We want our own steering servo for the big 1/5-scale buggies, sold online as an upgrade and as a spare. I'm planning on 20,000 a year. It has to give 2.9 N m at stall and turn 60 degrees in 0.19 s on 6 V, drawing about 28 W at most. It should swing at least 60 degrees each way and hold 3.8 kg at the end of a 25 mm arm for as long as the driver likes. A wheel hitting a kerb can pull sideways on the shaft with 118 N. These cars get driven through puddles and hosed down, so IP67, on days up to 40 °C.

It drops into the usual tray: a 67 x 31 mm opening, with four screws in 5.5 mm grommets on 74.6 x 17.6 mm. There's 48 mm of depth below the tray, with free space around the opening down there, and 27 mm above it to the top of the shaft. Buyers fit their own arms, so it needs the 15-tooth, 8 mm giant-scale spline with an M3 screw, and the universal three-pin receiver plug, which is good for 5 A peaks. Keep it under 190 g.

Returns are what eat our margin: water inside, motors burnt because a wheel was jammed, and units that arrive dead. It ships in a thin box, so assume it gets dropped from a metre. I need it to cost us under $30 at the factory door, so spend where it breaks and nowhere else. The factory is a general one: die casting, sheet metal, plastic and rubber moulding, machining, gear cutting, powder metal, heat treatment, plating and board assembly, plus the usual catalogue suppliers for motors, bearings, seals and fasteners.

# The design

**1. What the steering asks of the motor**

60 degrees in 0.19 s is 316 degrees/s, or 52.6 rpm. A brushed can motor, 24.4 x 27 mm, runs free at about 13,500 rpm behind its bridge on 6 V. That asks for a ratio near 257. At 4 mN m/A and a 4.7 A limit it gives 17.9 mN m after its own friction. With worn grease I assume 0.64 efficiency: 17.9 mN m x 256.9 x 0.64 = 2.94 N m. Fresh grease at 0.81 gives 3.7 N m, so the gears and stops must survive 3.7.

The 4.7 A limit also fits the 5 A plug and the supply: 6 V x 4.7 A = 28 W. A brushless motor would run cooler but needs a dearer driver, so the cost aim decides for brushes.

**2. Fitting 257:1 between two walls 25 mm apart**

The tray opening allows a case of 66 x 30 mm. With 2.25 mm walls, about 25.3 mm is left inside at the output gear. That gear has 34 teeth of module 0.7 and a 24.78 mm tip diameter, which leaves 0.26 mm a side. With a 12-tooth pinion, the last stage gives 2.83:1.

- Three stages would leave 9.5:1 for each of the first two. Even at module 0.3, a 12-tooth pinion then needs a 114-tooth wheel, 34 mm across. It does not fit.
- Four stages do: 12:68 at module 0.3, 11:44 twice at module 0.5, and 12:34 at module 0.7.
- With a pin for each gear in a row, output and motor would stand 55.6 mm apart. Adding their radii gives about 80 mm, against 61.5 mm inside. So gears A and C share one centre pin, and gear B folds back over the motor.

The second pin then stands only 1.75 mm from the motor's axis, above the motor pinion. A hood on the deck covers that pinion and carries the pin. Wheel B is a bell that turns around the hood.

**3. Teeth that outlive a jammed wheel**

The tooth force grows from 10 N at the motor to about 330 N at pinion C (1.4 N m / 4.2 mm). A plastic output gear is out. At 2.9 N m its teeth see 244 N over 5.9 mm, so 244 / (5.9 x 0.7 x 0.37) = 160 MPa, more than twice what acetal bears.

Steel goes only where the force is. The motor pinion and wheels A and B are free-cutting brass. Wheel C, pinions A, B and C and the output gear are hardened steel. Wheels B and C are cut 0.06 mm thin, because moulded centres vary.

The centre pin is 3 mm. At 3.7 N m it bends under 152 N x 10.65 mm / 2.65 mm³ = 610 MPa, which hardened bearing steel takes. A 2 mm pin would see over 2,000 MPa.

**4. A shaft that takes the kerb**

The lower bearing, 8 x 16 x 5, sits inside the output gear in the plane of the last mesh. The upper one, 8 x 14 x 4, sits in the roof, 11.2 mm higher. With 118 N near the shaft's top and 3.7 N m on the gear, clear of the stops:

- lower: 287 N from the mesh + 96 N from the arm = 383 N, against a 590 N static rating
- upper: 46 N + 214 N = 260 N, against 386 N

The lower bearing stands on a hollow post of the deck. Three 2 mm braces carry its load to the walls, so the 2 mm deck does not bend alone.

A dog on the gear meets two lugs under the roof at 95 degrees each way. The force there is 3.7 N m / 8.8 mm = 420 N.

**5. Knowing where the wheels point**

A 5 kΩ potentiometer with 220 degrees of track sits under the output and covers the 190 degrees of travel. A magnetic encoder would not wear, but it costs more. The potentiometer's shaft passes up through the post into a keyed acetal coupler, which fits one way only when its conical mouth faces down.

**6. Keeping puddles out**

The case has three parts in PA6-GF30. Aluminium would shed heat better, but the case parts weigh about 55 g and would double to about 110 g. The servo would then reach some 226 g, and it would cost more.

- Each case joint has a 48 x 1 silicone O-ring in a 0.75 mm groove, squeezed 25%. It passes inside the four screws, so a wet screw channel does not reach the inside.
- The shaft has a 7.8 x 1.2 O-ring above the upper bearing, squeezed 14%.
- The arm screw's hole is blind, with 2.5 mm of steel below it.
- The three wires leave through a rubber boot bedded in sealant.

**7. Surviving a jam and a parcel**

The board limits the current in hardware. A thermistor beside the motor stops the bridge between 73 and 83 °C. Firmware, still to be written, drops to 1 A after 1 s of stall; the model's note still says 1.4 A and has to follow.

The 25 x 25 mm board lies under the potentiometer, 1.4 mm from the motor. A foam cushion presses it against ledges, and posts 0.3 mm below it catch it in a drop. The motor and potentiometer wires end in keyed plugs.

**8. Making 20,000 a year**

- Top case, middle case, bottom cover: injection moulded, with drafted walls. The middle case is cored from both sides of its deck.
- Output gear: metal injection moulded in 420 stainless, then tapped, hardened, ground on its fits and blackened. Its dog and keyed socket could not be hobbed.
- Motor pinion: turned and hobbed brass.
- Wheels A and B (brass) and C (42CrMo4): turned, broached and hobbed. C is induction-hardened on its teeth.
- Pinions A and C (42CrMo4): hobbed, hardened through and ground. Pinion B (16MnCr5): hobbed and thinly case-hardened.
- Pin inserts: turned brass. Coupler: moulded acetal. Boot: moulded NBR. Label: die-cut PET.
- Board: four-layer FR4, assembled in house.
- Bought: motor, potentiometer, bearings, gear pins, dowels, O-rings, screws, cushion, connectors, sleeves and plug.

**9. Assembly and service**

1. Press one insert, the second pin and two slotted dowels into the middle case.
2. Fit the motor with its pinion from below, with two M2 screws through the deck. Fit the potentiometer with one screw.
3. Press each pinion into its wheel. Set the centre pin, gear A, gear B and the lower bearing.
4. Add the output gear with its coupler, dog toward the cable end, then gear C. Grease the meshes.
5. Lay the upper seal. Close with the top case, which holds its insert, shaft seal and bearing.
6. Fit the board with its soldered lead, bed the boot, and push in the two plugs.
7. Close the cover on its seal and drive four 2.5 x 45 screws, each with an O-ring under its head, up into the top case.
8. Add label, sleeves and receiver plug.

The same four screws hold the whole stack, so opening the cover also frees the top case.

**10. Check against the brief**

- 2.9 N m: to be tested with a cool motor, since 2.94 N m rests on an assumed efficiency. Missed with a hot one on 6 V: 6 V / 1.55 Ω = 3.9 A, about 2.4 N m with worn grease. Is the cool figure enough for you? If not, the hot winding, bridge and wires together may have at most 6 V / 4.7 A = 1.28 Ω. That takes a longer, dearer motor, since no wider one fits, and some of the 5 mm left below the case.
- 0.19 s: 60 / 315 = 0.19 s at steady free speed. To be tested there; missed from rest, since starting adds to it. Does the steady figure do for you? If not, some of the 2.9 N m has to go, since faster gearing would cost torque that 28 W can't spare.
- 28 W and plug: met, 4.7 A.
- 60 degrees each way: met, with the firmware's limit at 80 and the stops at 95.
- 3.8 kg held: to be tested. It needs 0.93 N m, at about 1.4 A with fresh grease. With worn grease, 1.4 A pulls only about 0.77 N m. At 40 °C, 1.4² x 1.55 Ω x an assumed 35 K/W = 106 K, so 146 °C in a 155 °C winding. The thermistor may stop the motor sooner. So the firmware brings the arm into place at full current, then eases to 1 A. Friction helps a standing arm, so 0.93 N m / 256.9 / 4 mN m/A = 0.9 A holds it, at about half the heat. At 1 A the winding still nears 86 °C (1² x 1.3 Ω x 35 K/W = 46 K), so the test must show that the thermistor, which may trip from 73 °C, lets it hold.
- 118 N side pull: bearings met between the stops. Missed with 3.7 N m driving the gear against a stop, where the upper bearing could see about 500 N. So the firmware ends its travel at 80 degrees each way, 15 short of the stops; you ask for only 60. Post, braces and the roof's bearing boss to be tested.
- Opening: met, 66 x 30 mm in 67 x 31 mm. The boot stands out 5.2 mm, so the servo goes in tilted, cable end first.
- Grommet pattern and M3 screw: met, 74.6 x 17.6 mm with 5.5 mm slots, and an M3 thread that ends 8 mm deep. Spline: 15 teeth on 7.9 mm for the 8 mm asked; its tooth form must be tried in bought arms.
- Depth below and height above the tray: met, 43 of 48 mm and 24.2 of 27 mm.
- 190 g: not shown yet. I estimate 172 g, under a tenth below the limit, so the first servo must be weighed.
- IP67, jam protection and 1 m drop: to be tested. So is hosing down, since IP67's dip covers no jets.
- $30: not costed; I need prices for all parts and the assembly before release. Brushed motor, potentiometer, moulded case, brass wheels and moulded output gear serve it.

Weak spots still open:

- The last mesh's flank pressure at stall is above its lasting limit, so long stalls wear it. Its life has to be worked out; if too short, pinion C and the output gear need harder steel or wider teeth.
- The stop lugs come within about a tenth of their allowed stress with fresh grease. If they crack on test, they must grow thicker than 4.4 mm.
- The cover's seal is squeezed less midway between its screws, about 15%. Should it leak there, the cover needs a stiffer flange.
- The output has nearly 1 degree of backlash. Will your drivers take that? If not, the gear centres must be held closer and the teeth cut less thin.

A longer motor and a faster ratio are still to be worked out, should you need them, and the model that follows has neither. The firmware for jams, for holding and for the stops must run before I release the servo. Your first answer decides whether the motor stays, your second whether the gearing does, and your third how closely the gears must fit.

design.py (build123d, millimetres) builds the pieces and their assembly, and ends with product, the parts list, where each made piece names the folder of its shop programs. Its other words: bodies: what moves as one, the first standing still; joins: how the copies of a body hold; joints: a tree, each at 0 in the pose drawn; stops: copies that meet at the end of a range; couples: gears, screws, belts and cables; cables: drawn only; order: each copy with the way it comes from, and how far; show: about six seconds of the product at work; stands: false if it is held, hung or bolted down; mounted: what a wall, door or bench holds; part_of: the larger machine; yearly: how many are made in a year; spec: the ratings, loads, sizes and flows of such a product; drives: what moves each axis; tools: tool points with their payload. Part 1 of 2:

FILE: design.py
"""Giant-scale waterproof steering servo: 2.9 N m, 0.19 s for 60 degrees, 257 : 1 in four spur stages."""
from collections import namedtuple
from math import acos, cos, radians, sin, sqrt, tan

from build123d import *


# Case. x runs from its middle, away from the cable end; heights stand on the bottom cover's underside.
CASE_L, CASE_W, CASE_R = 66, 30, 2
DRAFT, SHOW_DRAFT, WALL_DRAFT, FIELD_DRAFT = 0.5, 1, 1.5, 15
LOW_JOINT_Z, TOP_JOINT_Z, ROOF_Z = 3, 38.5, 56.5
ROOF_T, ROOF_EDGE_R, BOSS_EDGE_R, FIELD_EDGE_R, SEAM_CHAMFER = 1.8, 0.25, 0.4, 0.2, 0.2
INSIDE_R, STEP_WALL_X = 0.6, 23.6
CEILING_Z = ROOF_Z - ROOF_T
STEP_X, STEP_Z, STEP_R = 26.2, 50, 1.5
FIELD_W, FIELD_H, FIELD_R = 27.2, 0.4, 1
FIELD_X, STEP_FIELD_X, STEP_FIELD_H = (-31.7, 25.4), (25.8, 31.9), 0.4
PAD_X, PAD_Y, PAD_Z, PAD_KNEE_X, PAD_R, PAD_MOAT = (-3.6, 25.4), (-13.9, 5.4), 58, 20.6, 1.2, 1
PAD_CORE_X, PAD_CORE_Y, PAD_CORE_Z = (3, 20), (-11.6, 2), 56
LABEL_AT, LABEL_L, LABEL_W, LABEL_R, LABEL_T, LABEL_RECESS = (9.8, -4.3), 14.8, 15.6, 0.8, 0.15, 0.2
DIMPLE_AT, DIMPLE_D, DIMPLE_H = (4.8, -0.5), 2.4, 0.3
BOSS_D, BOSS_Z, BOSS_STEP_D, BOSS_STEP_Z, BOSS_BORE = 18.5, 60.2, 14.8, 60.7, 8.4

# Ears: four slots for the buggy's servo tray, with seats for 5.5 mm grommets.
EAR_L, EAR_Z, EAR_T = 82.4, 43, 3.5
SLOT_PITCH, SLOT_D, SLOT_THROAT = (74.6, 17.6), 5.5, 3.6
RIB_W, RIB_H, RIB_NOSE_ANGLE = 2.6, 2.1, 50

# Case joints. Walls, grooves and lips follow the seal's centre line, which passes inside the screws
SEAL_L, SEAL_W, SEAL_CORNER, SEAL_R, SEAL_BORE, SEAL_CORD = 62.6, 26.6, 7.7, 2.5, 48, 1
GROOVE_W, GROOVE_H, LIP_T, LIP_H, LIP_PLAY, LEAD_IN = 1.3, 0.75, 0.9, 1.2, 0.1, 0.3
WALL_LINE, LIP_LINE = -GROOVE_W / 2 + LIP_PLAY, -GROOVE_W / 2 - LIP_T
SCREW_PITCH, SCREW_D, SCREW_L, SCREW_SEAT_Z = (60, 24), 2.5, 45, 1.6
SCREW_PILOT, SCREW_HOLE, SCREW_MEET_Z = 2.1, 2.8, 21
SCREW_RING_CORD, SCREW_RING_SEAT_D, SCREW_RING_SEAT_H = 0.6, 4, 0.46
COVER_FLOOR_T, COVER_NOTCH_D, COVER_LIP_T, COVER_LIP_H = 1.6, 5.3, 1.6, 2.7
# Slotted spring dowels (ISO 13337, 3.8 when free) round two diagonal screws keep the bearing and pin seats of the top case over those of the deck
DOWEL_D, DOWEL_BORE, DOWEL_L, DOWEL_SLOT, DOWEL_PROUD, DOWEL_PRESS, DOWEL_SLIP = 3.5, 2.8, 6, 0.3, 2, 0.05, 0.01
DOWELS_AT, DOWEL_Z = [(i * SCREW_PITCH[0] / 2, i * SCREW_PITCH[1] / 2) for i in (-1, 1)], TOP_JOINT_Z + DOWEL_PROUD - DOWEL_L

# Gear train: module, teeth, profile shift, tip diameter, pressure angle, thinning for backlash, root radius where no hob rounds it
Teeth = namedtuple("Teeth", "module count shift tip angle backlash root_r", defaults=(20, 0.02, 0))
MOTOR_PINION, WHEEL_A = Teeth(0.3, 12, 0.3, 4.38, 20, 0.03), Teeth(0.3, 68, -0.3, 20.82, 20, 0.03)
PINION_AB, WHEEL_BC = Teeth(0.5, 11, 0.5, 6.9), Teeth(0.5, 44, -0.5, 22.5, 20, 0.06)
PINION_C, OUTPUT_WHEEL = Teeth(0.7, 12, 0.3, 10.2), Teeth(0.7, 34, -0.3, 24.78, 20, 0.03, 0.25)
# The giant-scale arm spline: 15 teeth, just under 8 mm so that the bearing passes over, with an M3 arm screw
SPLINE = Teeth(0.5, 15, 0.3, 7.9, 37.5, 0.4)


def centres(pinion, wheel):
    return pinion.module * (pinion.count + wheel.count) / 2


OUTPUT_X = -18
CENTRE_X = OUTPUT_X + centres(PINION_C, OUTPUT_WHEEL)
SECOND_X = CENTRE_X + centres(PINION_AB, WHEEL_BC)
MOTOR_X = CENTRE_X + centres(MOTOR_PINION, WHEEL_A)
TRAVEL = 95  # degrees each way, from centre to stop

# Compound gears: the pinion's teeth, turned down at one end, are pressed into a broached wheel
Seat = namedtuple("Seat", "d pilot")
SEAT_AB, SEAT_C = Seat(6.2, 5.1), Seat(9, 7.6)
SEAT_PRESS, SEAT_FLANK_PRESS, GROUND_PLAY, REAMED_PLAY, GEAR_CHAMFER, END_PLAY = 0.02, 0.01, 0.02, 0.03, 0.2, 0.1
MOTOR_PINION_Z, MOTOR_PINION_L, MOTOR_PINION_BORE = 36.6, 3, 2
GEAR_A_Z, WHEEL_A_T, PINION_A_L = 37.4, 2, 6
WHEEL_B_Z, WHEEL_B_T, BELL_D, BELL_H, BELL_BORE, BELL_DEPTH = 40, 3, 13, 7.9, 10, 5.1
PINION_B_L, PINION_B_SEAT = 9, 3
PINION_B_Z = WHEEL_B_Z + BELL_H - PINION_B_SEAT
PINION_C_Z, PINION_C_L, PINION_C_SEAT = GEAR_A_Z + PINION_A_L + END_PLAY, 8.9, 2.3
WHEEL_C_Z, WHEEL_C_T, WHEEL_C_WEB, WHEEL_C_RECESS_D = PINION_C_Z + PINION_C_L - PINION_C_SEAT, 3.5, 2.1, 10

# Gear pins, shut in between deck and roof, and their seats. The second is thin, which leaves pinion B a rim of 1.27 tooth depths
CENTRE_PIN_D, CENTRE_PIN_L, CENTRE_PIN_Z, CENTRE_PIN_FLOAT, PIN_POCKET_R = 3, 21.8, 33.8, 0.2, 0.35
SECOND_PIN_D, SECOND_PIN_L, SECOND_PIN_Z, SECOND_PIN_FLOAT = 2, 15.8, 40.8, 0.3
INSERT_D, INSERT_L, INSERT_BORE, INSERT_PROUD, INSERT_BOSS_D = 5.5, 3, 3.01, 0.3, 8.4
LOW_INSERT_Z, TOP_INSERT_Z = GEAR_A_Z - END_PLAY - INSERT_L, PINION_C_Z + PINION_C_L + END_PLAY
PLASTIC_PRESS, PIN_PRESS, PIN_SLIP, PIN_CLEAR, PIN_BOSS_D = 0.05, 0.02, 0.02, 0.12, 5.6

# Output gear, measured from its underside, and its two bearings.
OUTPUT_Z, OUTPUT_T, OUTPUT_L = 43.4, 6, 23.8
SHOULDER_D, SHOULDER_H, SHOULDER_R, SPLINE_L, SPLINE_CHAMFER = 9.2, 10.5, 0.5, 7, 0.4
ARM_SCREW_D, ARM_THREAD_L, ARM_DRILL_D, ARM_DRILL_L, ARM_SINK_D = 3, 8, 2.5, 10.5, 4.3
# The lower bearing lies in the plane of the last mesh, so it is the larger. Outside, width, inner ring, and the relief beside it
Bearing = namedtuple("Bearing", "d t ring relief")
BEARING_BORE, TOP_BEARING, LOW_BEARING = 8, Bearing(14, 4, 9.6, 12.4), Bearing(16, 5, 10, 14.4)
# The bearings stay in the case; the gear's ground, unplated seats slide into them by hand, and it floats between them
BEARING_PRESS, BEARING_SLIP, OUTPUT_FLOAT, RELIEF_H = 0.02, 0.015, 0.2, 0.3
JOURNAL_D, GEAR_SEAT_D = BEARING_BORE - BEARING_SLIP, LOW_BEARING.d + BEARING_SLIP
SKIRT_D, SKIRT_H = 20, 1
GEAR_SEAT_TOP = LOW_BEARING.t - SKIRT_H
LOW_BEARING_Z, TOP_BEARING_Z = OUTPUT_Z - SKIRT_H, OUTPUT_Z + SHOULDER_H + OUTPUT_FLOAT
SHAFT_RING_BORE, SHAFT_RING_CORD, SHAFT_RING_SEAT_D, SHAFT_RING_SEAT_H = 7.8, 1.2, 10.05, 1.6
# The coupler is a hexagon with one corner cut off, so that it fits one way only
SOCKET_AF, SOCKET_KEY, SOCKET_H, SOCKET_CORE_D, SOCKET_CORE_H = 5, 2.2, 7.3, 4.2, 10
COUPLER_L, COUPLER_PRESS, COUPLER_PLAY, COUPLER_RELIEF = 3, 0.05, 0.06, (1.6, 0.3)
# A dog on the gear meets two lugs under the roof
DOG_R, DOG_W, DOG_H, DOG_ROOT_R = (7.2, 10.4), 2.6, 4.3, 0.3
LUG_T, LUG_R, LUG_Z = 4.4, (7.2, 13.6), 50.4

# Deck of the middle case
DECK_UNDER_Z, DECK_Z = 33, 35
POST_D, POST_Z, POST_SHOULDER_D, POST_BORE, POST_BORE_Z, POST_HOLE = 10.6, 41.6, 9.6, 7, 38.6, 3.6
POST_TOP_Z = LOW_BEARING_Z + LOW_BEARING.t - 0.2
BRACE_T, BRACE_H, BRACE_R = 2, 4.4, 1
HOOD_D, HOOD_Z, HOOD_BORE, HOOD_BORE_Z, GEAR_CLEAR = 8.8, PINION_B_Z - END_PLAY, 5.2, 39.9, 0.4
WEB_T, PARTITION_X, PARTITION_H = 1.2, 23.1, 14

# Motor, measured from its front face
MOTOR_D, MOTOR_L, MOTOR_BOSS_D, MOTOR_BOSS_H, MOTOR_CAP_L = 24.4, 27, 6.4, 1.7, 1.5
MOTOR_SHAFT_D, MOTOR_KNURL_D, MOTOR_SCREW_PITCH, MOTOR_SCREW_D, MOTOR_SCREW_L, MOTOR_TAP_L = 2, 2.04, 17, 2, 5, 4
MOTOR_TAG_PITCH, MOTOR_TAG_L, MOTOR_TAG_W, MOTOR_TAG_T = 16, 3, 2.4, 0.4

# Potentiometer, measured from the face that lies against the deck
POT_W, POT_H, POT_BUSH_D, POT_BUSH_H = 12, 6, 6.8, 5
POT_SHAFT_D, POT_SHAFT_H, POT_FLAT, POT_FLAT_L = 3, 18, 2.3, 4
POT_LUG_X, POT_LUG_T, POT_BOSS_D, POT_SCREW_D, POT_SCREW_L, POT_PILOT = -8.6, 1.2, 4.6, 2.2, 6, 1.85
POT_TAG_X, POT_TAG_PITCH, POT_TAG_L, POT_FENCE_L, POT_FENCE_H = 4.5, 3, 3, 8, 3

# Control board, measured from its middle
BOARD_X, BOARD_Z, BOARD_L, BOARD_W, BOARD_T, BOARD_CORNER = -16, 15, 25, 25, 1, 5.3
LEDGE_X, LEDGE_Y, BOARD_FLOAT = (-22.4, -4.2), 10.8, 0.3
CUSHION_AT, CUSHION_D, CUSHION_T, CUSHION_SQUEEZE = (-19, 0), 8, 3, 0.9
CUSHION_Z = BOARD_Z - CUSHION_T + CUSHION_SQUEEZE
LEAD_PADS, LEAD_PAD_HOLE = [(-8.4, -3), (-8.4, 0), (-8.4, 3)], 1.2
# Keyed sockets under the board, JST EH for the motor and JST ZH for the potentiometer: place, ways, pitch, body, height with the plug, pin, hole
Connector = namedtuple("Connector", "at ways pitch length width height mated pin hole")
MOTOR_CONNECTOR = Connector((3.6, 4.5), 4, 2.5, 12.5, 3.8, 6, 8.1, 0.64, 0.95)
POT_CONNECTOR = Connector((8.6, -8.6), 3, 1.5, 6, 3.5, 4.5, 5.6, 0.5, 0.75)
SHROUD_T, SHROUD_FLOOR, SHROUD_PLAY, SHROUD_KEY_W, TAIL_L, PIN_GRIP = 0.5, 1.5, 0.05, 1.2, 2.5, 0.02

# Boot, lead and plug.
WIRE_D, MOTOR_WIRE_D, POT_WIRE_D = 1.7, 1.1, 0.9
# The boot's neck is bedded in sealant in a tapered notch, flush with the joint face, so that the cover's O-ring meets no step
BOOT_Z, NOTCH_W, NOTCH_H, NOTCH_R, NOTCH_TAPER, BOND_LINE = 4.45, 7.6, 3, 1, 5, 0.1
BOOT_L, BOOT_ROOT, BOOT_ROOT_TOP, BOOT_TIP, BOOT_DROOP = 5.2, (8.4, 4), 6.2, (6.8, 3.3), 0.9
BOOT_FLANGE_W, BOOT_FLANGE_H, BOOT_FLANGE_T, BOOT_HOLE, BOOT_PITCH = 10, 4.2, 1.2, 1.6, 2.1
BOOT_SEAL_HOLE = 1.4  # the wires seal in the tail, where the rubber is free to swell
POT_WIRE_X, POT_WIRE_Z, MOTOR_WIRE_Z = -1.6, 20.5, 3.4
SLEEVE_L, SLEEVE_T = 14.5, 0.25
# The universal (JR) receiver plug: three sockets at 2.54 mm for 0.64 mm square pins.
PLUG_L, PLUG_W, PLUG_T, PLUG_PITCH, PLUG_HEEL_L, PLUG_HEEL_T = 13.1, 8.2, 2.6, 2.54, 4.7, 3.1
PLUG_CAVITY, PLUG_WINDOW_X, PLUG_LATCH_L, CONTACT_W, CONTACT_X = 1.9, (6.4, 8.2), 3, 1.8, (2, 12.3)
PLUG_RECESS, PLUG_SEAM_X, PLUG_SEAM = 0.5, 9.9, 0.1

UP = (Align.CENTER, Align.CENTER, Align.MIN)
DOWN = (Align.CENTER, Align.CENTER, Align.MAX)


def level(z):
    return Plane.XY.offset(z)


def lean(height, angle=DRAFT):
    """How far a drafted wall moves over its height."""
    return height * tan(radians(angle))


def polar(radius, angle):
    return radius * cos(angle), radius * sin(angle)


def panel(xs, ys, radius=0):
    """A rectangle between two x and two y."""
    with BuildSketch() as outline:
        with Locations((sum(xs) / 2, sum(ys) / 2)):
            Rectangle(xs[1] - xs[0], ys[1] - ys[0])
        if radius:
            fillet(outline.vertices(), radius)
    return outline.sketch


def seal_line(out=0):
    """The octagon of the case seals, moved outward."""
    with BuildSketch() as outline:
        Rectangle(SEAL_L + 2 * out, SEAL_W + 2 * out)
        chamfer(outline.vertices(), SEAL_CORNER + out * (2 - sqrt(2)))
        fillet(outline.vertices(), SEAL_R + out)
    return outline.sketch


def tooth_gaps(teeth, thicker=0):
    """The involute gaps that the hob cuts in a turned blank; a tooth is left on +x."""
    m, z, alpha = teeth.module, teeth.count, radians(teeth.angle)
    base, root, tip = m * z / 2 * cos(alpha), m * (z / 2 + teeth.shift - 1.25), teeth.tip / 2 + 0.02
    thickness = m * (radians(90) + 2 * teeth.shift * tan(alpha)) - teeth.backlash + thicker
    start, pitch = max(base, root), radians(360 / z)
    radii = [start + (tip - start) * (k / 4) ** 1.5 for k in range(5)]
    flank = [(r, thickness / (m * z) + tan(alpha) - alpha - tan(acos(base / r)) + acos(base / r)) for r in radii]
    foot, crest = flank[0][1], flank[-1][1]
    with BuildSketch() as gap:
        with BuildLine():
            Spline(*[polar(r, half) for r, half in flank])
            Polyline(polar(tip, crest), polar(tip + m, pitch / 2), polar(tip, pitch - crest))
            Spline(*[polar(r, pitch - half) for r, half in flank])
            ThreePointArc(polar(root, foot), polar(root, pitch / 2), polar(root, pitch - foot))
            if start > root:
                Line(polar(root, foot), polar(start, foot))
                Line(polar(root, pitch - foot), polar(start, pitch - foot))
        make_face()
        if teeth.root_r:
            fillet(gap.vertices().sort_by_distance((0, 0, 0))[:2], teeth.root_r)
    with BuildSketch() as gaps:
        with PolarLocations(0, z):
            add(gap.sketch)
    return gaps.sketch


def toothed_hole(pinion, seat):
    """The broached hole of a wheel: tight on tips and flanks of the pinion's shortened teeth."""
    with BuildSketch() as hole:
        Circle((seat.d - SEAT_PRESS) / 2)
        add(tooth_gaps(pinion, -SEAT_FLANK_PRESS), mode=Mode.SUBTRACT)
        Circle(seat.pilot / 2)
    return hole.sketch


def half_section(points):
    """A turned outline through (diameter, z) points, ready to revolve."""
    with BuildSketch(Plane.XZ) as section:
        with BuildLine():
            Polyline([(d / 2, z) for d, z in points], close=True)
        make_face()
    return section.sketch


def keyed_hexagon(out=0):
    """The coupler's socket, moved outward; the corner that is cut off points to the dog."""
    with BuildSketch() as outline:
        RegularPolygon(SOCKET_AF / 2 + out, 6, major_radius=False)
        add(panel((-SOCKET_AF, -SOCKET_KEY - out), (-SOCKET_AF, SOCKET_AF)), mode=Mode.SUBTRACT)
    return outline.sketch


def notch(inset=0):
    """The boot's notch, standing on the joint face; its sides and top moved inward."""
    with BuildSketch() as outline:
        Trapezoid(NOTCH_W - 2 * inset, NOTCH_H - inset, 90 - NOTCH_TAPER, align=(Align.CENTER, Align.MIN))
        fillet(outline.vertices().group_by(Axis.Y)[-1], NOTCH_R - inset)
    return outline.sketch


def pin_row(connector):
    """Where a socket's pins stand on the board."""
    x, y = connector.at
    return [(x, y + (k - (connector.ways - 1) / 2) * connector.pitch) for k in range(connector.ways)]


def make_top_case():
    with BuildPart() as case:
        # Shell: widest at the underside of the ears, where the mould parts.
        with BuildSketch(level(EAR_Z)) as plan:
            RectangleRounded(CASE_L, CASE_W, CASE_R)
        extrude(amount=TOP_JOINT_Z - EAR_Z, taper=DRAFT)
        chamfer(case.edges().group_by(Axis.Z)[0], SEAM_CHAMFER)
        extrude(plan.sketch, amount=STEP_Z - EAR_Z, taper=WALL_DRAFT)
        with BuildSketch(level(EAR_Z)) as tower:
            add(panel((-CASE_L / 2, STEP_X), (-CASE_W / 2, CASE_W / 2)))
            fillet(tower.vertices().group_by(Axis.X)[-1], STEP_R)
            fillet(tower.vertices().group_by(Axis.X)[0], CASE_R)
        extrude(amount=ROOF_Z - EAR_Z, taper=WALL_DRAFT)
        fillet(case.edges().group_by(Axis.Z)[-1], ROOF_EDGE_R)

        # Ears, flush with the sides, with keyhole slots and a rib each.
        with BuildSketch(level(EAR_Z)):
            RectangleRounded(EAR_L, CASE_W, CASE_R)
        extrude(amount=EAR_T, taper=WALL_DRAFT)
        with BuildSketch(level(EAR_Z + EAR_T)):
            with GridLocations(*SLOT_PITCH, 2, 2):
                Circle(SLOT_D / 2)
            with GridLocations(EAR_L, SLOT_PITCH[1], 2, 2):
                Rectangle(EAR_L - SLOT_PITCH[0], SLOT_THROAT)
        extrude(amount=-EAR_T, taper=SHOW_DRAFT, mode=Mode.SUBTRACT)
        with BuildPart() as ribs:
            with BuildSketch(Plane.XZ):
                with Locations((0, EAR_Z + EAR_T)):
                    Trapezoid(EAR_L - 0.3, RIB_H, RIB_NOSE_ANGLE, align=(Align.CENTER, Align.MIN))
            extrude(amount=RIB_W / 2, both=True)
            fillet(ribs.edges().group_by(Axis.Z)[-1], ROOF_EDGE_R)

        # Raised fields on roof and step.
        with BuildSketch(level(ROOF_Z)) as field:
            add(panel(FIELD_X, (-FIELD_W / 2, FIELD_W / 2), FIELD_R))
            add(panel((PAD_X[0] - PAD_MOAT, CASE_L), (-CASE_W, PAD_Y[1] + PAD_MOAT), PAD_R + PAD_MOAT / 2), mode=Mode.SUBTRACT)
        extrude(amount=FIELD_H, taper=FIELD_DRAFT)
        fillet(case.edges().group_by(Axis.Z)[-1], FIELD_EDGE_R)
        with BuildPart() as shelf:
            with BuildSketch(level(STEP_Z)) as outline:
                add(panel(STEP_FIELD_X, (-FIELD_W / 2, FIELD_W / 2)))
                fillet(outline.vertices().group_by(Axis.X)[-1], FIELD_R)
            extrude(amount=STEP_FIELD_H, taper=FIELD_DRAFT)
            fillet(shelf.edges().group_by(Axis.Z)[-1], FIELD_EDGE_R)

        # Label pad with its sloped end, the label's recess and a dimple under the label.
        with BuildPart() as pad:
            with BuildSketch(level(ROOF_Z)) as foot:
                add(panel(PAD_X, PAD_Y))
                fillet(foot.vertices().group_by(Axis.X)[0], PAD_R)
            extrude(amount=PAD_Z - ROOF_Z, taper=FIELD_DRAFT / 2)
            with BuildSketch(Plane.XZ):
                Polygon((PAD_KNEE_X, PAD_Z), (PAD_X[1], ROOF_Z + 0.1), (STEP_X, ROOF_Z + 0.1), (STEP_X, PAD_Z), align=None)
            extrude(amount=CASE_W, both=True, mode=Mode.SUBTRACT)
            fillet(pad.edges().group_by(Axis.Z)[-1], ROOF_EDGE_R)
            with BuildSketch(level(PAD_Z)):
                with Locations(LABEL_AT):
                    RectangleRounded(LABEL_L + 0.4, LABEL_W + 0.4, LABEL_R + 0.2)
            extrude(amount=-LABEL_RECESS, mode=Mode.SUBTRACT)
            with Locations((*DIMPLE_AT, PAD_Z - LABEL_RECESS)):
                Cone(DIMPLE_D / 2 - DIMPLE_H, DIMPLE_D / 2, DIMPLE_H, align=DOWN, mode=Mode.SUBTRACT)

        # Two-step shaft boss.
        with BuildPart() as boss:
            with BuildSketch(level(ROOF_Z)):
                with Locations((OUTPUT_X, 0)):
                    Circle(BOSS_D / 2)
            extrude(amount=BOSS_Z - ROOF_Z, taper=SHOW_DRAFT)
            fillet(boss.edges().sort_by(Axis.Z)[-1], BOSS_EDGE_R)
            with BuildSketch(level(BOSS_Z)):
                with Locations((OUTPUT_X, 0)):
                    Circle(BOSS_STEP_D / 2)
            extrude(amount=BOSS_STEP_Z - BOSS_Z, taper=FIELD_DRAFT)
            fillet(boss.edges().sort_by(Axis.Z)[-1], FIELD_EDGE_R)

        # Gear room
        with BuildPart(mode=Mode.SUBTRACT) as room:
            extrude(level(TOP_JOINT_Z) * seal_line(WALL_LINE), amount=CEILING_Z - TOP_JOINT_Z, taper=DRAFT)
            extrude(level(STEP_Z - ROOF_T) * panel((STEP_WALL_X, CASE_L), (-CASE_W, CASE_W)), amount=ROOF_Z - STEP_Z, taper=-SHOW_DRAFT, mode=Mode.SUBTRACT)
            fillet(room.edges().group_by(Axis.Z)[-1], INSIDE_R)
        extrude(level(CEILING_Z) * panel(PAD_CORE_X, PAD_CORE_Y, 1), amount=PAD_CORE_Z - CEILING_Z, taper=FIELD_DRAFT, mode=Mode.SUBTRACT)

        # Bosses for the bearing and the two pins, and the two stop lugs, whose faces lie flat against the dog
        with Locations((OUTPUT_X, 0, TOP_BEARING_Z)):
            Cylinder(BOSS_D / 2 - 0.5, CEILING_Z - TOP_BEARING_Z, align=UP)
        with Locations((CENTRE_X, 0, TOP_INSERT_Z + INSERT_PROUD)):
            Cone(INSERT_BOSS_D / 2, INSERT_BOSS_D / 2 + 0.1, CEILING_Z - TOP_INSERT_Z - INSERT_PROUD, align=UP)
        with Locations((SECOND_X, 0, PINION_B_Z + PINION_B_L + 2 * END_PLAY)):
            Cone(PIN_BOSS_D / 2, PIN_BOSS_D / 2 + 0.1, PAD_CORE_Z - PINION_B_Z - PINION_B_L, align=UP)
        with BuildSketch(level(CEILING_Z)):
            with Locations(Location((OUTPUT_X, 0), 180 - TRAVEL)):
                face = lean(CEILING_Z - OUTPUT_Z - OUTPUT_T) - DOG_W / 2
                add(panel(LUG_R, (face - LUG_T, face)))
            mirror(about=Plane.XZ)
        extrude(amount=LUG_Z - CEILING_Z, taper=DRAFT)

        # Bearing seat, seal recess and shaft hole
        seat, top = TOP_BEARING.d - BEARING_PRESS, TOP_BEARING_Z + TOP_BEARING.t
        bore = [(0, TOP_BEARING_Z), (seat + 2 * LEAD_IN, TOP_BEARING_Z), (seat, TOP_BEARING_Z + LEAD_IN), (seat, top), (TOP_BEARING.relief, top),
                (TOP_BEARING.relief, top + RELIEF_H / 2), (SHAFT_RING_SEAT_D + LEAD_IN, top + RELIEF_H / 2), (SHAFT_RING_SEAT_D, top + RELIEF_H),
                (SHAFT_RING_SEAT_D, top + SHAFT_RING_SEAT_H), (BOSS_BORE, top + SHAFT_RING_SEAT_H), (BOSS_BORE, BOSS_STEP_Z), (0, BOSS_STEP_Z)]
        revolve(Pos(OUTPUT_X) * half_section(bore), Axis((OUTPUT_X, 0, 0), (0, 0, 1)), mode=Mode.SUBTRACT)

        # Pin seats; the centre pin's pocket comes close to the pad's moat, and is rounded to leave a wall there
        with BuildPart(mode=Mode.SUBTRACT) as pocket:
            with Locations((CENTRE_X, 0, CENTRE_PIN_Z + CENTRE_PIN_L + CENTRE_PIN_FLOAT)):
                Cylinder((CENTRE_PIN_D + PIN_CLEAR) / 2, INSERT_L, align=DOWN)
            fillet(pocket.edges().sort_by(Axis.Z)[-1], PIN_POCKET_R)
        with Locations((CENTRE_X, 0, TOP_INSERT_Z)):
            Cylinder((INSERT_D - PLASTIC_PRESS) / 2, INSERT_L, align=UP, mode=Mode.SUBTRACT)
            with Locations((0, 0, INSERT_PROUD)):
                Cone(INSERT_D / 2 + LEAD_IN, INSERT_D / 2 - LEAD_IN, 2 * LEAD_IN, align=UP, mode=Mode.SUBTRACT)
        with Locations((SECOND_X, 0, SECOND_PIN_Z)):
            Cylinder((SECOND_PIN_D + PIN_SLIP) / 2, SECOND_PIN_L + SECOND_PIN_FLOAT, align=UP, mode=Mode.SUBTRACT)
        with Locations((SECOND_X, 0, PINION_B_Z + PINION_B_L + 2 * END_PLAY)):
            Cone(SECOND_PIN_D / 2 + LEAD_IN, SECOND_PIN_D / 2 - LEAD_IN, 2 * LEAD_IN, align=UP, mode=Mode.SUBTRACT)

        # Pilot holes, which core out the corners up to the roof
        for side, end in ((-1, CEILING_Z), (1, STEP_Z - ROOF_T)):
            with Locations([(side * SCREW_PITCH[0] / 2, y * SCREW_PITCH[1] / 2, TOP_JOINT_Z) for y in (-1, 1)]):
                Cone(SCREW_PILOT / 2 + 0.05, SCREW_PILOT / 2 + 0.05 - lean(end - TOP_JOINT_Z), end - TOP_JOINT_Z, align=UP, mode=Mode.SUBTRACT)
                Cone(SCREW_HOLE / 2, SCREW_PILOT / 2 - 0.05, 0.6, align=UP, mode=Mode.SUBTRACT)

        # Sockets of the dowels
        socket, depth = DOWEL_D + DOWEL_SLIP, DOWEL_PROUD + END_PLAY
        with Locations([(x, y, TOP_JOINT_Z) for x, y in DOWELS_AT]):
            Cylinder(socket / 2, depth, align=UP, mode=Mode.SUBTRACT)
            Cone(socket / 2 + LEAD_IN, socket / 2 - LEAD_IN, 2 * LEAD_IN, align=UP, mode=Mode.SUBTRACT)
            with Locations((0, 0, depth)):
                Cone(SCREW_HOLE / 2, SCREW_PILOT / 2 - 0.05, LEAD_IN, align=UP, mode=Mode.SUBTRACT)
    return case.part


def make_middle_case():
    with BuildPart() as case:
        with BuildSketch(level(LOW_JOINT_Z)):
            RectangleRounded(CASE_L, CASE_W, CASE_R)
        extrude(amount=TOP_JOINT_Z - LOW_JOINT_Z, taper=DRAFT)
        chamfer(case.edges().group_by(Axis.Z)[-1], SEAM_CHAMFER / 2)

        # Seal groove, locating lip and the well of the first gear
        extrude(level(TOP_JOINT_Z - GROOVE_H) * seal_line(GROOVE_W / 2), amount=GROOVE_H, mode=Mode.SUBTRACT)
        extrude(level(TOP_JOINT_Z - GROOVE_H) * seal_line(-GROOVE_W / 2), amount=GROOVE_H + LIP_H)
        chamfer(case.edges().group_by(Axis.Z)[-1], LEAD_IN)
        extrude(level(TOP_JOINT_Z + LIP_H) * seal_line(LIP_LINE), amount=DECK_Z - TOP_JOINT_Z - LIP_H, taper=SHOW_DRAFT, mode=Mode.SUBTRACT)
        fillet(case.edges().filter_by_position(Axis.Z, DECK_Z - 0.01, DECK_Z + 0.01), INSIDE_R)

        # Room for motor, potentiometer and board, and the boot's notch.
        extrude(level(LOW_JOINT_Z) * seal_line(WALL_LINE), amount=DECK_UNDER_Z - LOW_JOINT_Z, taper=DRAFT, mode=Mode.SUBTRACT)
        fillet(case.edges().filter_by_position(Axis.Z, DECK_UNDER_Z - 0.01, DECK_UNDER_Z + 0.01), INSIDE_R)
        extrude(Pos(-CASE_L / 2, 0, LOW_JOINT_Z) * (Plane.YZ * notch()), amount=3, mode=Mode.SUBTRACT)

        # Hood over the motor pinion, open toward gear A; it carries the second pin
        with BuildPart() as hood:
            with BuildSketch(level(DECK_Z)):
                with Locations((SECOND_X, 0)):
                    Circle(HOOD_D / 2)
                with Locations((CENTRE_X, 0)):
                    Circle(WHEEL_A.tip / 2 + GEAR_CLEAR, mode=Mode.SUBTRACT)
            extrude(amount=HOOD_Z - DECK_Z, taper=DRAFT)
        with Locations((MOTOR_X, 0, DECK_UNDER_Z)):
            Cylinder(MOTOR_BOSS_D / 2 + 0.03, DECK_Z - DECK_UNDER_Z, align=UP, mode=Mode.SUBTRACT)
            Cone(MOTOR_BOSS_D / 2 + LEAD_IN, MOTOR_BOSS_D / 2 - LEAD_IN, 2 * LEAD_IN, align=UP, mode=Mode.SUBTRACT)
            Cone(HOOD_BORE / 2 + lean(HOOD_BORE_Z - DECK_UNDER_Z, SHOW_DRAFT), HOOD_BORE / 2, HOOD_BORE_Z - DECK_UNDER_Z, align=UP, mode=Mode.SUBTRACT)
            with GridLocations(0, MOTOR_SCREW_PITCH, 1, 2):
                Cylinder(MOTOR_SCREW_D / 2 + 0.15, DECK_Z - DECK_UNDER_Z, align=UP, mode=Mode.SUBTRACT)
        with Locations((SECOND_X, 0, HOOD_Z)):
            Cylinder((SECOND_PIN_D - PIN_PRESS) / 2, HOOD_Z - SECOND_PIN_Z, align=DOWN, mode=Mode.SUBTRACT)
            Cone(SECOND_PIN_D / 2 - LEAD_IN, SECOND_PIN_D / 2 + LEAD_IN, 2 * LEAD_IN, align=DOWN, mode=Mode.SUBTRACT)

        # Seat of the centre pin's insert
        rim = LOW_INSERT_Z + INSERT_L - INSERT_PROUD
        with Locations((CENTRE_X, 0, rim)):
            Cone(INSERT_BOSS_D / 2 + 0.1, INSERT_BOSS_D / 2, rim - DECK_Z, align=DOWN)
            Cylinder((INSERT_D - PLASTIC_PRESS) / 2, rim - LOW_INSERT_Z, align=DOWN, mode=Mode.SUBTRACT)
            Cylinder((CENTRE_PIN_D + PIN_CLEAR) / 2, rim - CENTRE_PIN_Z, align=DOWN, mode=Mode.SUBTRACT)
            Cone(INSERT_D / 2 - LEAD_IN, INSERT_D / 2 + LEAD_IN, 2 * LEAD_IN, align=DOWN, mode=Mode.SUBTRACT)

        # Post of the lower bearing, bored for the potentiometer; three braces rise from the walls to its shoulder and are rounded into it
        into_lip, foot = LIP_LINE + LIP_T / 2, DECK_Z + BRACE_H
        axis = Axis((OUTPUT_X, 0, 0), (0, 0, 1))
        with BuildPart() as braces:
            with BuildSketch(level(DECK_Z)) as plan:
                with Locations((OUTPUT_X, 0)):
                    Circle(POST_D / 2)
                    Rectangle(BRACE_T, SEAL_W + 2 * into_lip)
                add(panel((-SEAL_L / 2 - into_lip, OUTPUT_X), (-BRACE_T / 2, BRACE_T / 2)))
                fillet(plan.vertices().filter_by_position(Axis.X, OUTPUT_X - POST_D / 2, OUTPUT_X + BRACE_T)
                       .filter_by_position(Axis.Y, -POST_D / 2, POST_D / 2), BRACE_R)
            extrude(amount=POST_Z - DECK_Z, taper=DRAFT)
            slope = [(POST_D, POST_Z), (SEAL_W + 2 * (LIP_LINE - LEAD_IN), foot), (CASE_W, foot), (CASE_W, POST_Z)]
            revolve(Pos(OUTPUT_X) * half_section(slope), axis, mode=Mode.SUBTRACT)
        seat, top = BEARING_BORE + BEARING_PRESS, POST_TOP_Z
        post = [(0, DECK_Z), (POST_D + 0.2 + 2 * INSIDE_R, DECK_Z), (POST_D + 0.2, DECK_Z + INSIDE_R), (POST_D, POST_Z),
                (POST_SHOULDER_D, LOW_BEARING_Z), (seat, LOW_BEARING_Z), (seat, top - LEAD_IN), (seat - 2 * LEAD_IN, top), (0, top)]
        revolve(Pos(OUTPUT_X) * half_section(post), axis)
        bore = [(0, DECK_UNDER_Z), (POST_BORE + 2 * LEAD_IN, DECK_UNDER_Z), (POST_BORE, DECK_UNDER_Z + LEAD_IN), (POST_BORE - 0.14, POST_BORE_Z),
                (POST_HOLE, POST_Z), (POST_HOLE - 0.2, top), (0, top)]
        revolve(Pos(OUTPUT_X) * half_section(bore), axis, mode=Mode.SUBTRACT)

        # Under the deck: the potentiometer's fences and screw boss, a partition behind the motor, the board's ledges
        with BuildSketch(level(DECK_UNDER_Z)):
            with Locations((OUTPUT_X, 0)):
                with GridLocations(0, POT_W + WEB_T + 0.2, 1, 2):
                    Rectangle(POT_FENCE_L, WEB_T)
        extrude(amount=-POT_FENCE_H, taper=SHOW_DRAFT)
        with Locations((OUTPUT_X + POT_LUG_X, 0, DECK_UNDER_Z - POT_H + POT_LUG_T)):
            Cone(POT_BOSS_D / 2, POT_BOSS_D / 2 + 0.1, POT_H - POT_LUG_T, align=UP)
            Cone(POT_PILOT / 2, POT_PILOT / 2 - 0.06, POT_SCREW_L - POT_LUG_T + 0.6, align=UP, mode=Mode.SUBTRACT)
        with BuildSketch(level(DECK_UNDER_Z)):
            with Locations((PARTITION_X + WEB_T / 4, 0)):
                Rectangle(WEB_T + 2 * lean(PARTITION_H), SEAL_W)
        extrude(amount=-PARTITION_H, taper=DRAFT)
        ledge = DECK_UNDER_Z - BOARD_Z - BOARD_T
        with BuildSketch(level(DECK_UNDER_Z)):
            for x in LEDGE_X:
                add(panel((x - WEB_T / 2 - lean(ledge), x + WEB_T / 2 + lean(ledge)), (LEDGE_Y - lean(ledge), SEAL_W / 2)))
            mirror(about=Plane.XZ)
        extrude(amount=-ledge, taper=DRAFT)
        stop = BOARD_X + BOARD_L / 2 + 0.1
        with BuildSketch(level(DECK_UNDER_Z)):
            add(panel((stop - lean(ledge), stop + WEB_T + lean(ledge)), (LEDGE_Y - lean(ledge), SEAL_W / 2)))
            mirror(about=Plane.XZ)
        extrude(amount=BOARD_Z - 0.5 - DECK_UNDER_Z, taper=DRAFT)

        # Screw channels, cored from both ends
        with Locations((0, 0, SCREW_MEET_Z)):
            with GridLocations(*SCREW_PITCH, 2, 2):
                below, above = SCREW_MEET_Z - LOW_JOINT_Z, TOP_JOINT_Z - SCREW_MEET_Z
                Cone(SCREW_HOLE / 2 + lean(below), SCREW_HOLE / 2, below, align=DOWN, mode=Mode.SUBTRACT)
                Cone(SCREW_HOLE / 2, SCREW_HOLE / 2 + lean(above), above, align=UP, mode=Mode.SUBTRACT)

        # Seats of the dowels, whose chamfered ends lead them in
        with Locations([(x, y, DOWEL_Z) for x, y in DOWELS_AT]):
            Cylinder((DOWEL_D - DOWEL_PRESS) / 2, DOWEL_L, align=UP, mode=Mode.SUBTRACT)
    return case.part


def make_bottom_cover():
    bevel = SCREW_SEAT_Z
    with BuildPart() as cover:
        # A thin flange over a bevelled pan.
        with BuildSketch():
            RectangleRounded(CASE_L - 2 * bevel, CASE_W - 2 * bevel, CASE_R / 2)
        with BuildSketch(level(bevel)) as flange:
            RectangleRounded(CASE_L, CASE_W, CASE_R)
        loft()
        extrude(flange.sketch, amount=LOW_JOINT_Z - bevel)
        chamfer(cover.edges().group_by(Axis.Z)[-1], SEAM_CHAMFER)

        # Open corner pockets for the screw heads, each with a recess for its O-ring
        with BuildSketch():
            with Locations((SCREW_PITCH[0] / 2, SCREW_PITCH[1] / 2)):
                with Locations((-COVER_NOTCH_D / 2, -COVER_NOTCH_D / 2)):
                    RectangleRounded(2 * COVER_NOTCH_D, 2 * COVER_NOTCH_D, COVER_NOTCH_D / 2, align=Align.MIN)
            mirror(about=Plane.XZ)
            mirror(about=Plane.YZ)
        extrude(amount=SCREW_SEAT_Z, mode=Mode.SUBTRACT)
        with Locations((0, 0, SCREW_SEAT_Z)):
            with GridLocations(*SCREW_PITCH, 2, 2):
                Cylinder(SCREW_RING_SEAT_D / 2, SCREW_RING_SEAT_H, align=UP, mode=Mode.SUBTRACT)
                Cylinder(SCREW_HOLE / 2, LOW_JOINT_Z, align=UP, mode=Mode.SUBTRACT)

        # Seal groove, well, and a lip that locates the cover and keeps it flat on its seal between the screws
        extrude(level(LOW_JOINT_Z - GROOVE_H) * seal_line(GROOVE_W / 2), amount=GROOVE_H, mode=Mode.SUBTRACT)
        extrude(level(LOW_JOINT_Z - GROOVE_H) * seal_line(-GROOVE_W / 2), amount=GROOVE_H + COVER_LIP_H, taper=DRAFT)
        chamfer(cover.edges().group_by(Axis.Z)[-1], LEAD_IN)
        extrude(level(LOW_JOINT_Z + COVER_LIP_H) * seal_line(-GROOVE_W / 2 - COVER_LIP_T), amount=COVER_FLOOR_T - LOW_JOINT_Z - COVER_LIP_H,
                taper=SHOW_DRAFT, mode=Mode.SUBTRACT)
        fillet(cover.faces().filter_by(Plane.XY).filter_by_position(Axis.Z, COVER_FLOOR_T - 0.01, COVER_FLOOR_T + 0.01).sort_by(SortBy.AREA)[-1].edges(), INSIDE_R)
        with BuildSketch(level(LOW_JOINT_Z)):
            with Locations((-SEAL_L / 2, 0)):
                Rectangle(4 * COVER_LIP_T, BOOT_FLANGE_W + 0.4)
        extrude(amount=COVER_LIP_H, taper=-SHOW_DRAFT, mode=Mode.SUBTRACT)

        # Seat of the cushion that presses the board against its ledges, and posts that catch the board in a knock
        with BuildSketch(level(COVER_FLOOR_T)):
            with Locations(CUSHION_AT):
                Circle(CUSHION_D / 2)
                Circle(CUSHION_D / 2 - WEB_T - 2 * lean(CUSHION_Z, SHOW_DRAFT), mode=Mode.SUBTRACT)
        extrude(amount=CUSHION_Z - COVER_FLOOR_T, taper=SHOW_DRAFT)
        post = BOARD_Z - BOARD_FLOAT - COVER_FLOOR_T
        with BuildSketch(level(COVER_FLOOR_T)):
            for x in LEDGE_X:
                add(panel((x - WEB_T / 2 - lean(post), x + WEB_T / 2 + lean(post)), (LEDGE_Y - lean(post), SEAL_W / 2 + LIP_LINE + LIP_T / 2 + lean(post))))
            mirror(about=Plane.XZ)
        extrude(amount=post, taper=DRAFT)
    return cover.part


def make_case_seal():
    """A round O-ring, the same at both joints, stretched 3% over the lip and squeezed by a quarter"""
    with BuildPart() as seal:
        path = seal_line((SEAL_CORD - GROOVE_W) / 2).wire()
        with BuildSketch(Plane(path @ 0, x_dir=(0, 0, 1), z_dir=path % 0)):
            Circle(SEAL_CORD / 2)
        sweep(path=path)
    return seal.part


def boot_passage(d):
    """A hole for each wire."""
    with BuildSketch(Plane.YZ) as passage:
        with GridLocations(BOOT_PITCH, 0, 3, 1):
            Circle(d / 2)
    return passage.sketch


def make_boot():
    """Its origin lies on the case's end wall, at the middle wire; the wires leave toward -x."""
    wall = CASE_L / 2 - SEAL_L / 2 - WALL_LINE
    tip = Plane.YZ.offset(-BOOT_L).shift_origin((-BOOT_L, 0, -BOOT_DROOP))
    with BuildPart() as boot:
        with BuildSketch(Plane.YZ):
            with Locations((0, BOOT_ROOT_TOP - BOOT_Z)):
                RectangleRounded(*BOOT_ROOT, 0.9, align=(Align.CENTER, Align.MAX))
        with BuildSketch(tip):
            RectangleRounded(*BOOT_TIP, 0.7)
        loft()
        # Neck and inner flange, which grip the wall
        with BuildSketch(Plane.YZ):
            with Locations((0, LOW_JOINT_Z - BOOT_Z)):
                add(notch(BOND_LINE))
        extrude(amount=wall)
        with BuildSketch(Plane.YZ.offset(wall)) as flange:
            with Locations((0, LOW_JOINT_Z - BOOT_Z)):
                Rectangle(BOOT_FLANGE_W, BOOT_FLANGE_H, align=(Align.CENTER, Align.MIN))
            fillet(flange.vertices().group_by(Axis.Y)[-1], 1)
        extrude(amount=BOOT_FLANGE_T)
        extrude(boot_passage(BOOT_HOLE), amount=wall + BOOT_FLANGE_T, dir=(1, 0, 0), mode=Mode.SUBTRACT)
        extrude(boot_passage(BOOT_SEAL_HOLE), amount=2 * BOOT_L, dir=Vector(-BOOT_L, 0, -BOOT_DROOP).normalized(), mode=Mode.SUBTRACT)
    return boot.part


def make_label():
    with BuildPart() as label:
        with BuildSketch():
            RectangleRounded(LABEL_L, LABEL_W, LABEL_R)
        extrude(amount=LABEL_T)
    return label.part


def stepped_blank(bore, *steps):
    """(diameter, z) outline of a bored blank whose steps are (diameter, top z); both ends are chamfered."""
    c, (first, _), (last, length) = GEAR_CHAMFER, steps[0], steps[-1]
    corners = [point for (d, z), (then, _) in zip(steps, steps[1:]) for point in ((d, z), (then, z))]
    return [(bore, 0), (first - 2 * c, 0), (first, c), *corners, (last, length - c), (last - 2 * c, length), (bore, length)]


INSERT_BLANK = stepped_blank(INSERT_BORE, (INSERT_D, INSERT_L))
MOTOR_PINION_BLANK = stepped_blank(MOTOR_PINION_BORE, (MOTOR_PINION.tip, MOTOR_PINION_L))
PINION_A_BLANK = stepped_blank(CENTRE_PIN_D + GROUND_PLAY, (SEAT_AB.d, WHEEL_A_T), (PINION_AB.tip, PINION_A_L))
PINION_B_BLANK = stepped_blank(SECOND_PIN_D + REAMED_PLAY, (SEAT_AB.d, PINION_B_SEAT), (PINION_AB.tip, PINION_B_L))
PINION_C_BLANK = stepped_blank(CENTRE_PIN_D + GROUND_PLAY, (PINION_C.tip, PINION_C_L - PINION_C_SEAT), (SEAT_C.d, PINION_C_L))
WHEEL_A_BLANK = stepped_blank(SEAT_AB.pilot, (WHEEL_A.tip, WHEEL_A_T))
WHEEL_B_BLANK = stepped_blank(SEAT_AB.pilot, (WHEEL_BC.tip, WHEEL_B_T), (BELL_D, BELL_H))
WHEEL_C_BLANK = stepped_blank(SEAT_C.pilot, (WHEEL_BC.tip, WHEEL_C_T))

OUTPUT_BLANK = [(0, -SKIRT_H), (SKIRT_D - 2 * GEAR_CHAMFER, -SKIRT_H), (SKIRT_D, 0), (OUTPUT_WHEEL.tip, 0), (OUTPUT_WHEEL.tip, OUTPUT_T - GEAR_CHAMFER),
                (OUTPUT_WHEEL.tip - 2 * GEAR_CHAMFER, OUTPUT_T), (SHOULDER_D, OUTPUT_T), (SHOULDER_D, SHOULDER_H), (JOURNAL_D, SHOULDER_H),
                (JOURNAL_D, OUTPUT_L - SPLINE_L - LEAD_IN), (SPLINE.tip, OUTPUT_L - SPLINE_L), (SPLINE.tip, OUTPUT_L - SPLINE_CHAMFER),
                (SPLINE.tip - 2 * SPLINE_CHAMFER, OUTPUT_L), (0, OUTPUT_L)]


def make_motor_pinion():
    with BuildPart() as pinion:
        revolve(half_section(MOTOR_PINION_BLANK), Axis.Z)
        extrude(tooth_gaps(MOTOR_PINION), amount=MOTOR_PINION_L, mode=Mode.SUBTRACT)
    return pinion.part


def make_pinion_a():
    with BuildPart() as pinion:
        revolve(half_section(PINION_A_BLANK), Axis.Z)
        extrude(tooth_gaps(PINION_AB), amount=PINION_A_L, mode=Mode.SUBTRACT)
    return pinion.part


def make_pinion_b():
    with BuildPart() as pinion:
        revolve(half_section(PINION_B_BLANK), Axis.Z)
        extrude(tooth_gaps(PINION_AB), amount=PINION_B_L, mode=Mode.SUBTRACT)
    return pinion.part


def make_pinion_c():
    with BuildPart() as pinion:
        revolve(half_section(PINION_C_BLANK), Axis.Z)
        extrude(tooth_gaps(PINION_C), amount=PINION_C_L, mode=Mode.SUBTRACT)
    return pinion.part


def make_wheel_a():
    with BuildPart() as wheel:
        revolve(half_section(WHEEL_A_BLANK), Axis.Z)
        extrude(tooth_gaps(WHEEL_A), amount=WHEEL_A_T, mode=Mode.SUBTRACT)
        extrude(toothed_hole(PINION_AB, SEAT_AB), amount=WHEEL_A_T, mode=Mode.SUBTRACT)
    return wheel.part


def make_wheel_b():
    """A bell that stands over the hood of the motor pinion"""
    with BuildPart() as wheel:
        revolve(half_section(WHEEL_B_BLANK), Axis.Z)
        Cylinder(BELL_BORE / 2, BELL_DEPTH, align=UP, mode=Mode.SUBTRACT)
        extrude(tooth_gaps(WHEEL_BC), amount=WHEEL_B_T, mode=Mode.SUBTRACT)
        extrude(toothed_hole(PINION_AB, SEAT_AB), amount=BELL_H, mode=Mode.SUBTRACT)
    return wheel.part


def make_wheel_c():
    """Recessed for the boss of the centre pin"""
    with BuildPart() as wheel:
        revolve(half_section(WHEEL_C_BLANK), Axis.Z)
        with Locations((0, 0, WHEEL_C_WEB)):
            Cylinder(WHEEL_C_RECESS_D / 2, WHEEL_C_T, align=UP, mode=Mode.SUBTRACT)
        extrude(tooth_gaps(WHEEL_BC), amount=WHEEL_C_T, mode=Mode.SUBTRACT)
        extrude(toothed_hole(PINION_C, SEAT_C), amount=WHEEL_C_T, mode=Mode.SUBTRACT)
    return wheel.part


def make_output_gear():
    seat, cone = GEAR_SEAT_D, lean(ARM_DRILL_D / 2, 31)
    with BuildPart() as gear:
        revolve(half_section(OUTPUT_BLANK), Axis.Z)
        fillet(gear.edges().filter_by(GeomType.CIRCLE).filter_by_position(Axis.Z, OUTPUT_T, OUTPUT_T).sort_by(SortBy.RADIUS)[0], SHOULDER_R)
        extrude(tooth_gaps(OUTPUT_WHEEL), amount=OUTPUT_T, mode=Mode.SUBTRACT)
        extrude(level(OUTPUT_L - SPLINE_L) * tooth_gaps(SPLINE), amount=SPLINE_L, mode=Mode.SUBTRACT)
        # Blind, countersunk hole of the arm screw.
        hole = [(0, OUTPUT_L), (ARM_SINK_D, OUTPUT_L), (ARM_SCREW_D, OUTPUT_L - (ARM_SINK_D - ARM_SCREW_D) / 2), (ARM_SCREW_D, OUTPUT_L - ARM_THREAD_L),
                (ARM_DRILL_D, OUTPUT_L - ARM_THREAD_L), (ARM_DRILL_D, OUTPUT_L - ARM_DRILL_L), (0, OUTPUT_L - ARM_DRILL_L - cone)]
        revolve(half_section(hole), Axis.Z, mode=Mode.SUBTRACT)
        # Seat of the lower bearing, and the coupler's socket
        floor = GEAR_SEAT_TOP + RELIEF_H
        recess = [(0, -SKIRT_H), (seat + 2 * LEAD_IN, -SKIRT_H), (seat, LEAD_IN - SKIRT_H), (seat, GEAR_SEAT_TOP), (LOW_BEARING.relief, GEAR_SEAT_TOP),
                  (LOW_BEARING.relief, floor), (SOCKET_CORE_D + 0.1, floor), (SOCKET_CORE_D, SOCKET_CORE_H), (0, SOCKET_CORE_H)]
        revolve(half_section(recess), Axis.Z, mode=Mode.SUBTRACT)
        extrude(keyed_hexagon(), amount=SOCKET_H, mode=Mode.SUBTRACT)
        # The dog that ends the travel
        extrude(level(OUTPUT_T) * panel((-DOG_R[1], -DOG_R[0]), (-DOG_W / 2, DOG_W / 2), DOG_ROOT_R), amount=DOG_H, taper=DRAFT)
        fillet(gear.edges(Select.LAST).group_by(Axis.Z)[0], DOG_ROOT_R)
    return gear.part


def d_section(d, flat):
    """A circle with a flat at that distance from its centre."""
    with BuildSketch() as section:
        Circle(d / 2)
        with Locations((0, flat)):
            Rectangle(d, d, align=(Align.CENTER, Align.MIN), mode=Mode.SUBTRACT)
    return section.sketch


def make_coupler():
    """Only two narrow lands grip the potentiometer's flat, so that it goes on without straining the potentiometer and has no play"""
    flat = POT_FLAT - POT_SHAFT_D / 2 - COUPLER_PRESS
    with BuildPart() as coupler:
        extrude(keyed_hexagon(COUPLER_PRESS / 2), amount=COUPLER_L)
        chamfer(coupler.edges().group_by(Axis.Z)[-1], GEAR_CHAMFER)
        with BuildSketch():
            add(d_section(POT_SHAFT_D + COUPLER_PLAY, flat))
            add(panel((-COUPLER_RELIEF[0] / 2, COUPLER_RELIEF[0] / 2), (0, flat + COUPLER_RELIEF[1])))
        extrude(amount=COUPLER_L, mode=Mode.SUBTRACT)
        Cone(POT_SHAFT_D / 2 + GEAR_CHAMFER, POT_SHAFT_D / 2 - 0.8, 1, align=UP, mode=Mode.SUBTRACT)
    return coupler.part


def make_pin_insert():
    """A knurled bush that spreads the centre pin's load into the plastic"""
    with BuildPart() as insert:
        revolve(half_section(INSERT_BLANK), Axis.Z)
    return insert.part


def make_board():
    with BuildPart() as board:
        with BuildSketch() as outline:
            Rectangle(BOARD_L, BOARD_W)
            chamfer(outline.vertices().group_by(Axis.X)[0], BOARD_CORNER)
            for pads, hole in ((LEAD_PADS, LEAD_PAD_HOLE), *((pin_row(c), c.hole) for c in (MOTOR_CONNECTOR, POT_CONNECTOR))):
                with Locations(pads):
                    Circle(hole / 2, mode=Mode.SUBTRACT)
        extrude(amount=BOARD_T)
    return board.part


# Bought parts.
def make_motor():
    with BuildPart() as motor:
        Cylinder(MOTOR_D / 2, MOTOR_L, align=DOWN)
        fillet(motor.edges().sort_by(Axis.Z)[-1], 0.8)
        Cylinder(MOTOR_BOSS_D / 2, MOTOR_BOSS_H, align=UP)
        with Locations((0, 0, -MOTOR_L)):
            Cylinder(MOTOR_BOSS_D / 2, MOTOR_CAP_L, align=DOWN)
            with GridLocations(0, MOTOR_TAG_PITCH, 1, 2):
                Box(MOTOR_TAG_T, MOTOR_TAG_W, MOTOR_TAG_L, align=DOWN)
            Cylinder(MOTOR_SHAFT_D / 2 + 0.02, MOTOR_L + MOTOR_BOSS_H, align=UP, mode=Mode.SUBTRACT)
        with GridLocations(0, MOTOR_SCREW_PITCH, 1, 2):
            Cylinder(MOTOR_SCREW_D / 2, MOTOR_TAP_L, align=DOWN, mode=Mode.SUBTRACT)
    return motor.part


def make_motor_shaft():
    with BuildPart() as shaft:
        with BuildSketch(level(END_PLAY - MOTOR_L)):
            Circle(MOTOR_SHAFT_D / 2)
        extrude(amount=MOTOR_L - END_PLAY + MOTOR_PINION_Z - DECK_UNDER_Z)
        with BuildSketch(level(MOTOR_PINION_Z - DECK_UNDER_Z)):
            Circle(MOTOR_KNURL_D / 2)
        extrude(amount=MOTOR_PINION_L)
        chamfer(shaft.edges().sort_by(Axis.Z)[-1], GEAR_CHAMFER)
    return shaft.part


def make_potentiometer():
    with BuildPart() as pot:
        with BuildSketch(level(-POT_H)):
            RectangleRounded(POT_W, POT_W, 1)
        extrude(amount=POT_H)
        with BuildSketch(level(-POT_H)):
            with Locations((POT_LUG_X / 2, 0)):
                SlotCenterToCenter(-POT_LUG_X, POT_BOSS_D)
            with Locations((POT_LUG_X, 0)):
                Circle(POT_SCREW_D / 2 + 0.1, mode=Mode.SUBTRACT)
        extrude(amount=POT_LUG_T)
        Cylinder(POT_BUSH_D / 2, POT_BUSH_H, align=UP)
        with Locations((POT_TAG_X, 0, -POT_H)):
            with GridLocations(0, POT_TAG_PITCH, 1, 3):
                Box(0.4, 1.2, POT_TAG_L, align=DOWN)
        with Locations((0, 0, POT_LUG_T - POT_H)):
            Cylinder(POT_SHAFT_D / 2 + 0.02, POT_H + POT_BUSH_H, align=UP, mode=Mode.SUBTRACT)
    return pot.part


def make_potentiometer_shaft():
    foot = POT_LUG_T - POT_H + END_PLAY
    with BuildPart() as shaft:
        with BuildSketch(level(foot)):
            Circle(POT_SHAFT_D / 2)
        extrude(amount=POT_SHAFT_H - POT_FLAT_L - foot)
        extrude(level(POT_SHAFT_H - POT_FLAT_L) * d_section(POT_SHAFT_D, POT_FLAT - POT_SHAFT_D / 2), amount=POT_FLAT_L)
        chamfer(shaft.edges().group_by(Axis.Z)[-1], GEAR_CHAMFER)
    return shaft.part


def ring(bore, outside, width):
    with BuildPart() as race:
        Cylinder(outside / 2, width, align=UP)
        Cylinder(bore / 2, width, align=UP, mode=Mode.SUBTRACT)
        chamfer(race.edges().filter_by(GeomType.CIRCLE), 0.15)
    return race.part


def make_bearing_inner_ring():
    return ring(BEARING_BORE, TOP_BEARING.ring, TOP_BEARING.t)


def make_bearing_outer_ring():
    return ring(TOP_BEARING.ring + 0.1, TOP_BEARING.d, TOP_BEARING.t)  # with its balls, cage and shields


def make_lower_bearing_inner_ring():
    return ring(BEARING_BORE, LOW_BEARING.ring, LOW_BEARING.t)


def make_lower_bearing_outer_ring():
    return ring(LOW_BEARING.ring + 0.1, LOW_BEARING.d, LOW_BEARING.t)  # with its balls, cage and shields


def dowel(d, length):
    with BuildPart() as pin:
        Cylinder(d / 2, length, align=UP)
        chamfer(pin.edges().filter_by(GeomType.CIRCLE), d / 10)
    return pin.part


def make_centre_pin():
    return dowel(CENTRE_PIN_D, CENTRE_PIN_L)


def make_second_pin():
    return dowel(SECOND_PIN_D, SECOND_PIN_L)


def make_case_dowel():
    with BuildPart() as sleeve:
        revolve(half_section(stepped_blank(DOWEL_BORE, (DOWEL_D, DOWEL_L))), Axis.Z)
        extrude(panel((0, DOWEL_D), (-DOWEL_SLOT / 2, DOWEL_SLOT / 2)), amount=DOWEL_L, mode=Mode.SUBTRACT)
    return sleeve.part


def plug_section(c, out=0):
    """A plug's outline with its key on one side, moved outward."""
    with BuildSketch() as section:
        Rectangle(c.width - 2 * (SHROUD_T - out), c.length - 2 * (SHROUD_T - out))
        add(panel((0, c.width / 2 + out), (-SHROUD_KEY_W / 2 - out, SHROUD_KEY_W / 2 + out)))
    return section.sketch


def board_socket(c):
    """It hangs under the board, whose underside is z = 0; the catalogue's outer sizes, with a plain key"""
    with BuildPart() as socket:
        Box(c.width, c.length, c.height, align=DOWN)
        extrude(level(-SHROUD_FLOOR) * plug_section(c, SHROUD_PLAY), amount=-c.height, mode=Mode.SUBTRACT)
        with BuildSketch(level(TAIL_L)):
            with GridLocations(0, c.pitch, 1, c.ways):
                Circle(c.pin / 2)
        extrude(amount=SHROUD_T - TAIL_L - c.height)
    return socket.part


def board_plug(c):
    """In the socket's coordinates; its sprung contacts grip the pins"""
    with BuildPart() as plug:
        extrude(level(-SHROUD_FLOOR) * plug_section(c), amount=SHROUD_FLOOR - c.mated)
        chamfer(plug.edges().group_by(Axis.Z)[-1], LEAD_IN)
        with GridLocations(0, c.pitch, 1, c.ways):
            Cylinder((c.pin - PIN_GRIP) / 2, c.height, align=DOWN, mode=Mode.SUBTRACT)
    return plug.part


def make_motor_socket():
    return board_socket(MOTOR_CONNECTOR)


def make_motor_plug():
    return board_plug(MOTOR_CONNECTOR)


def make_potentiometer_socket():
    return board_socket(POT_CONNECTOR)


def make_potentiometer_plug():
    return board_plug(POT_CONNECTOR)
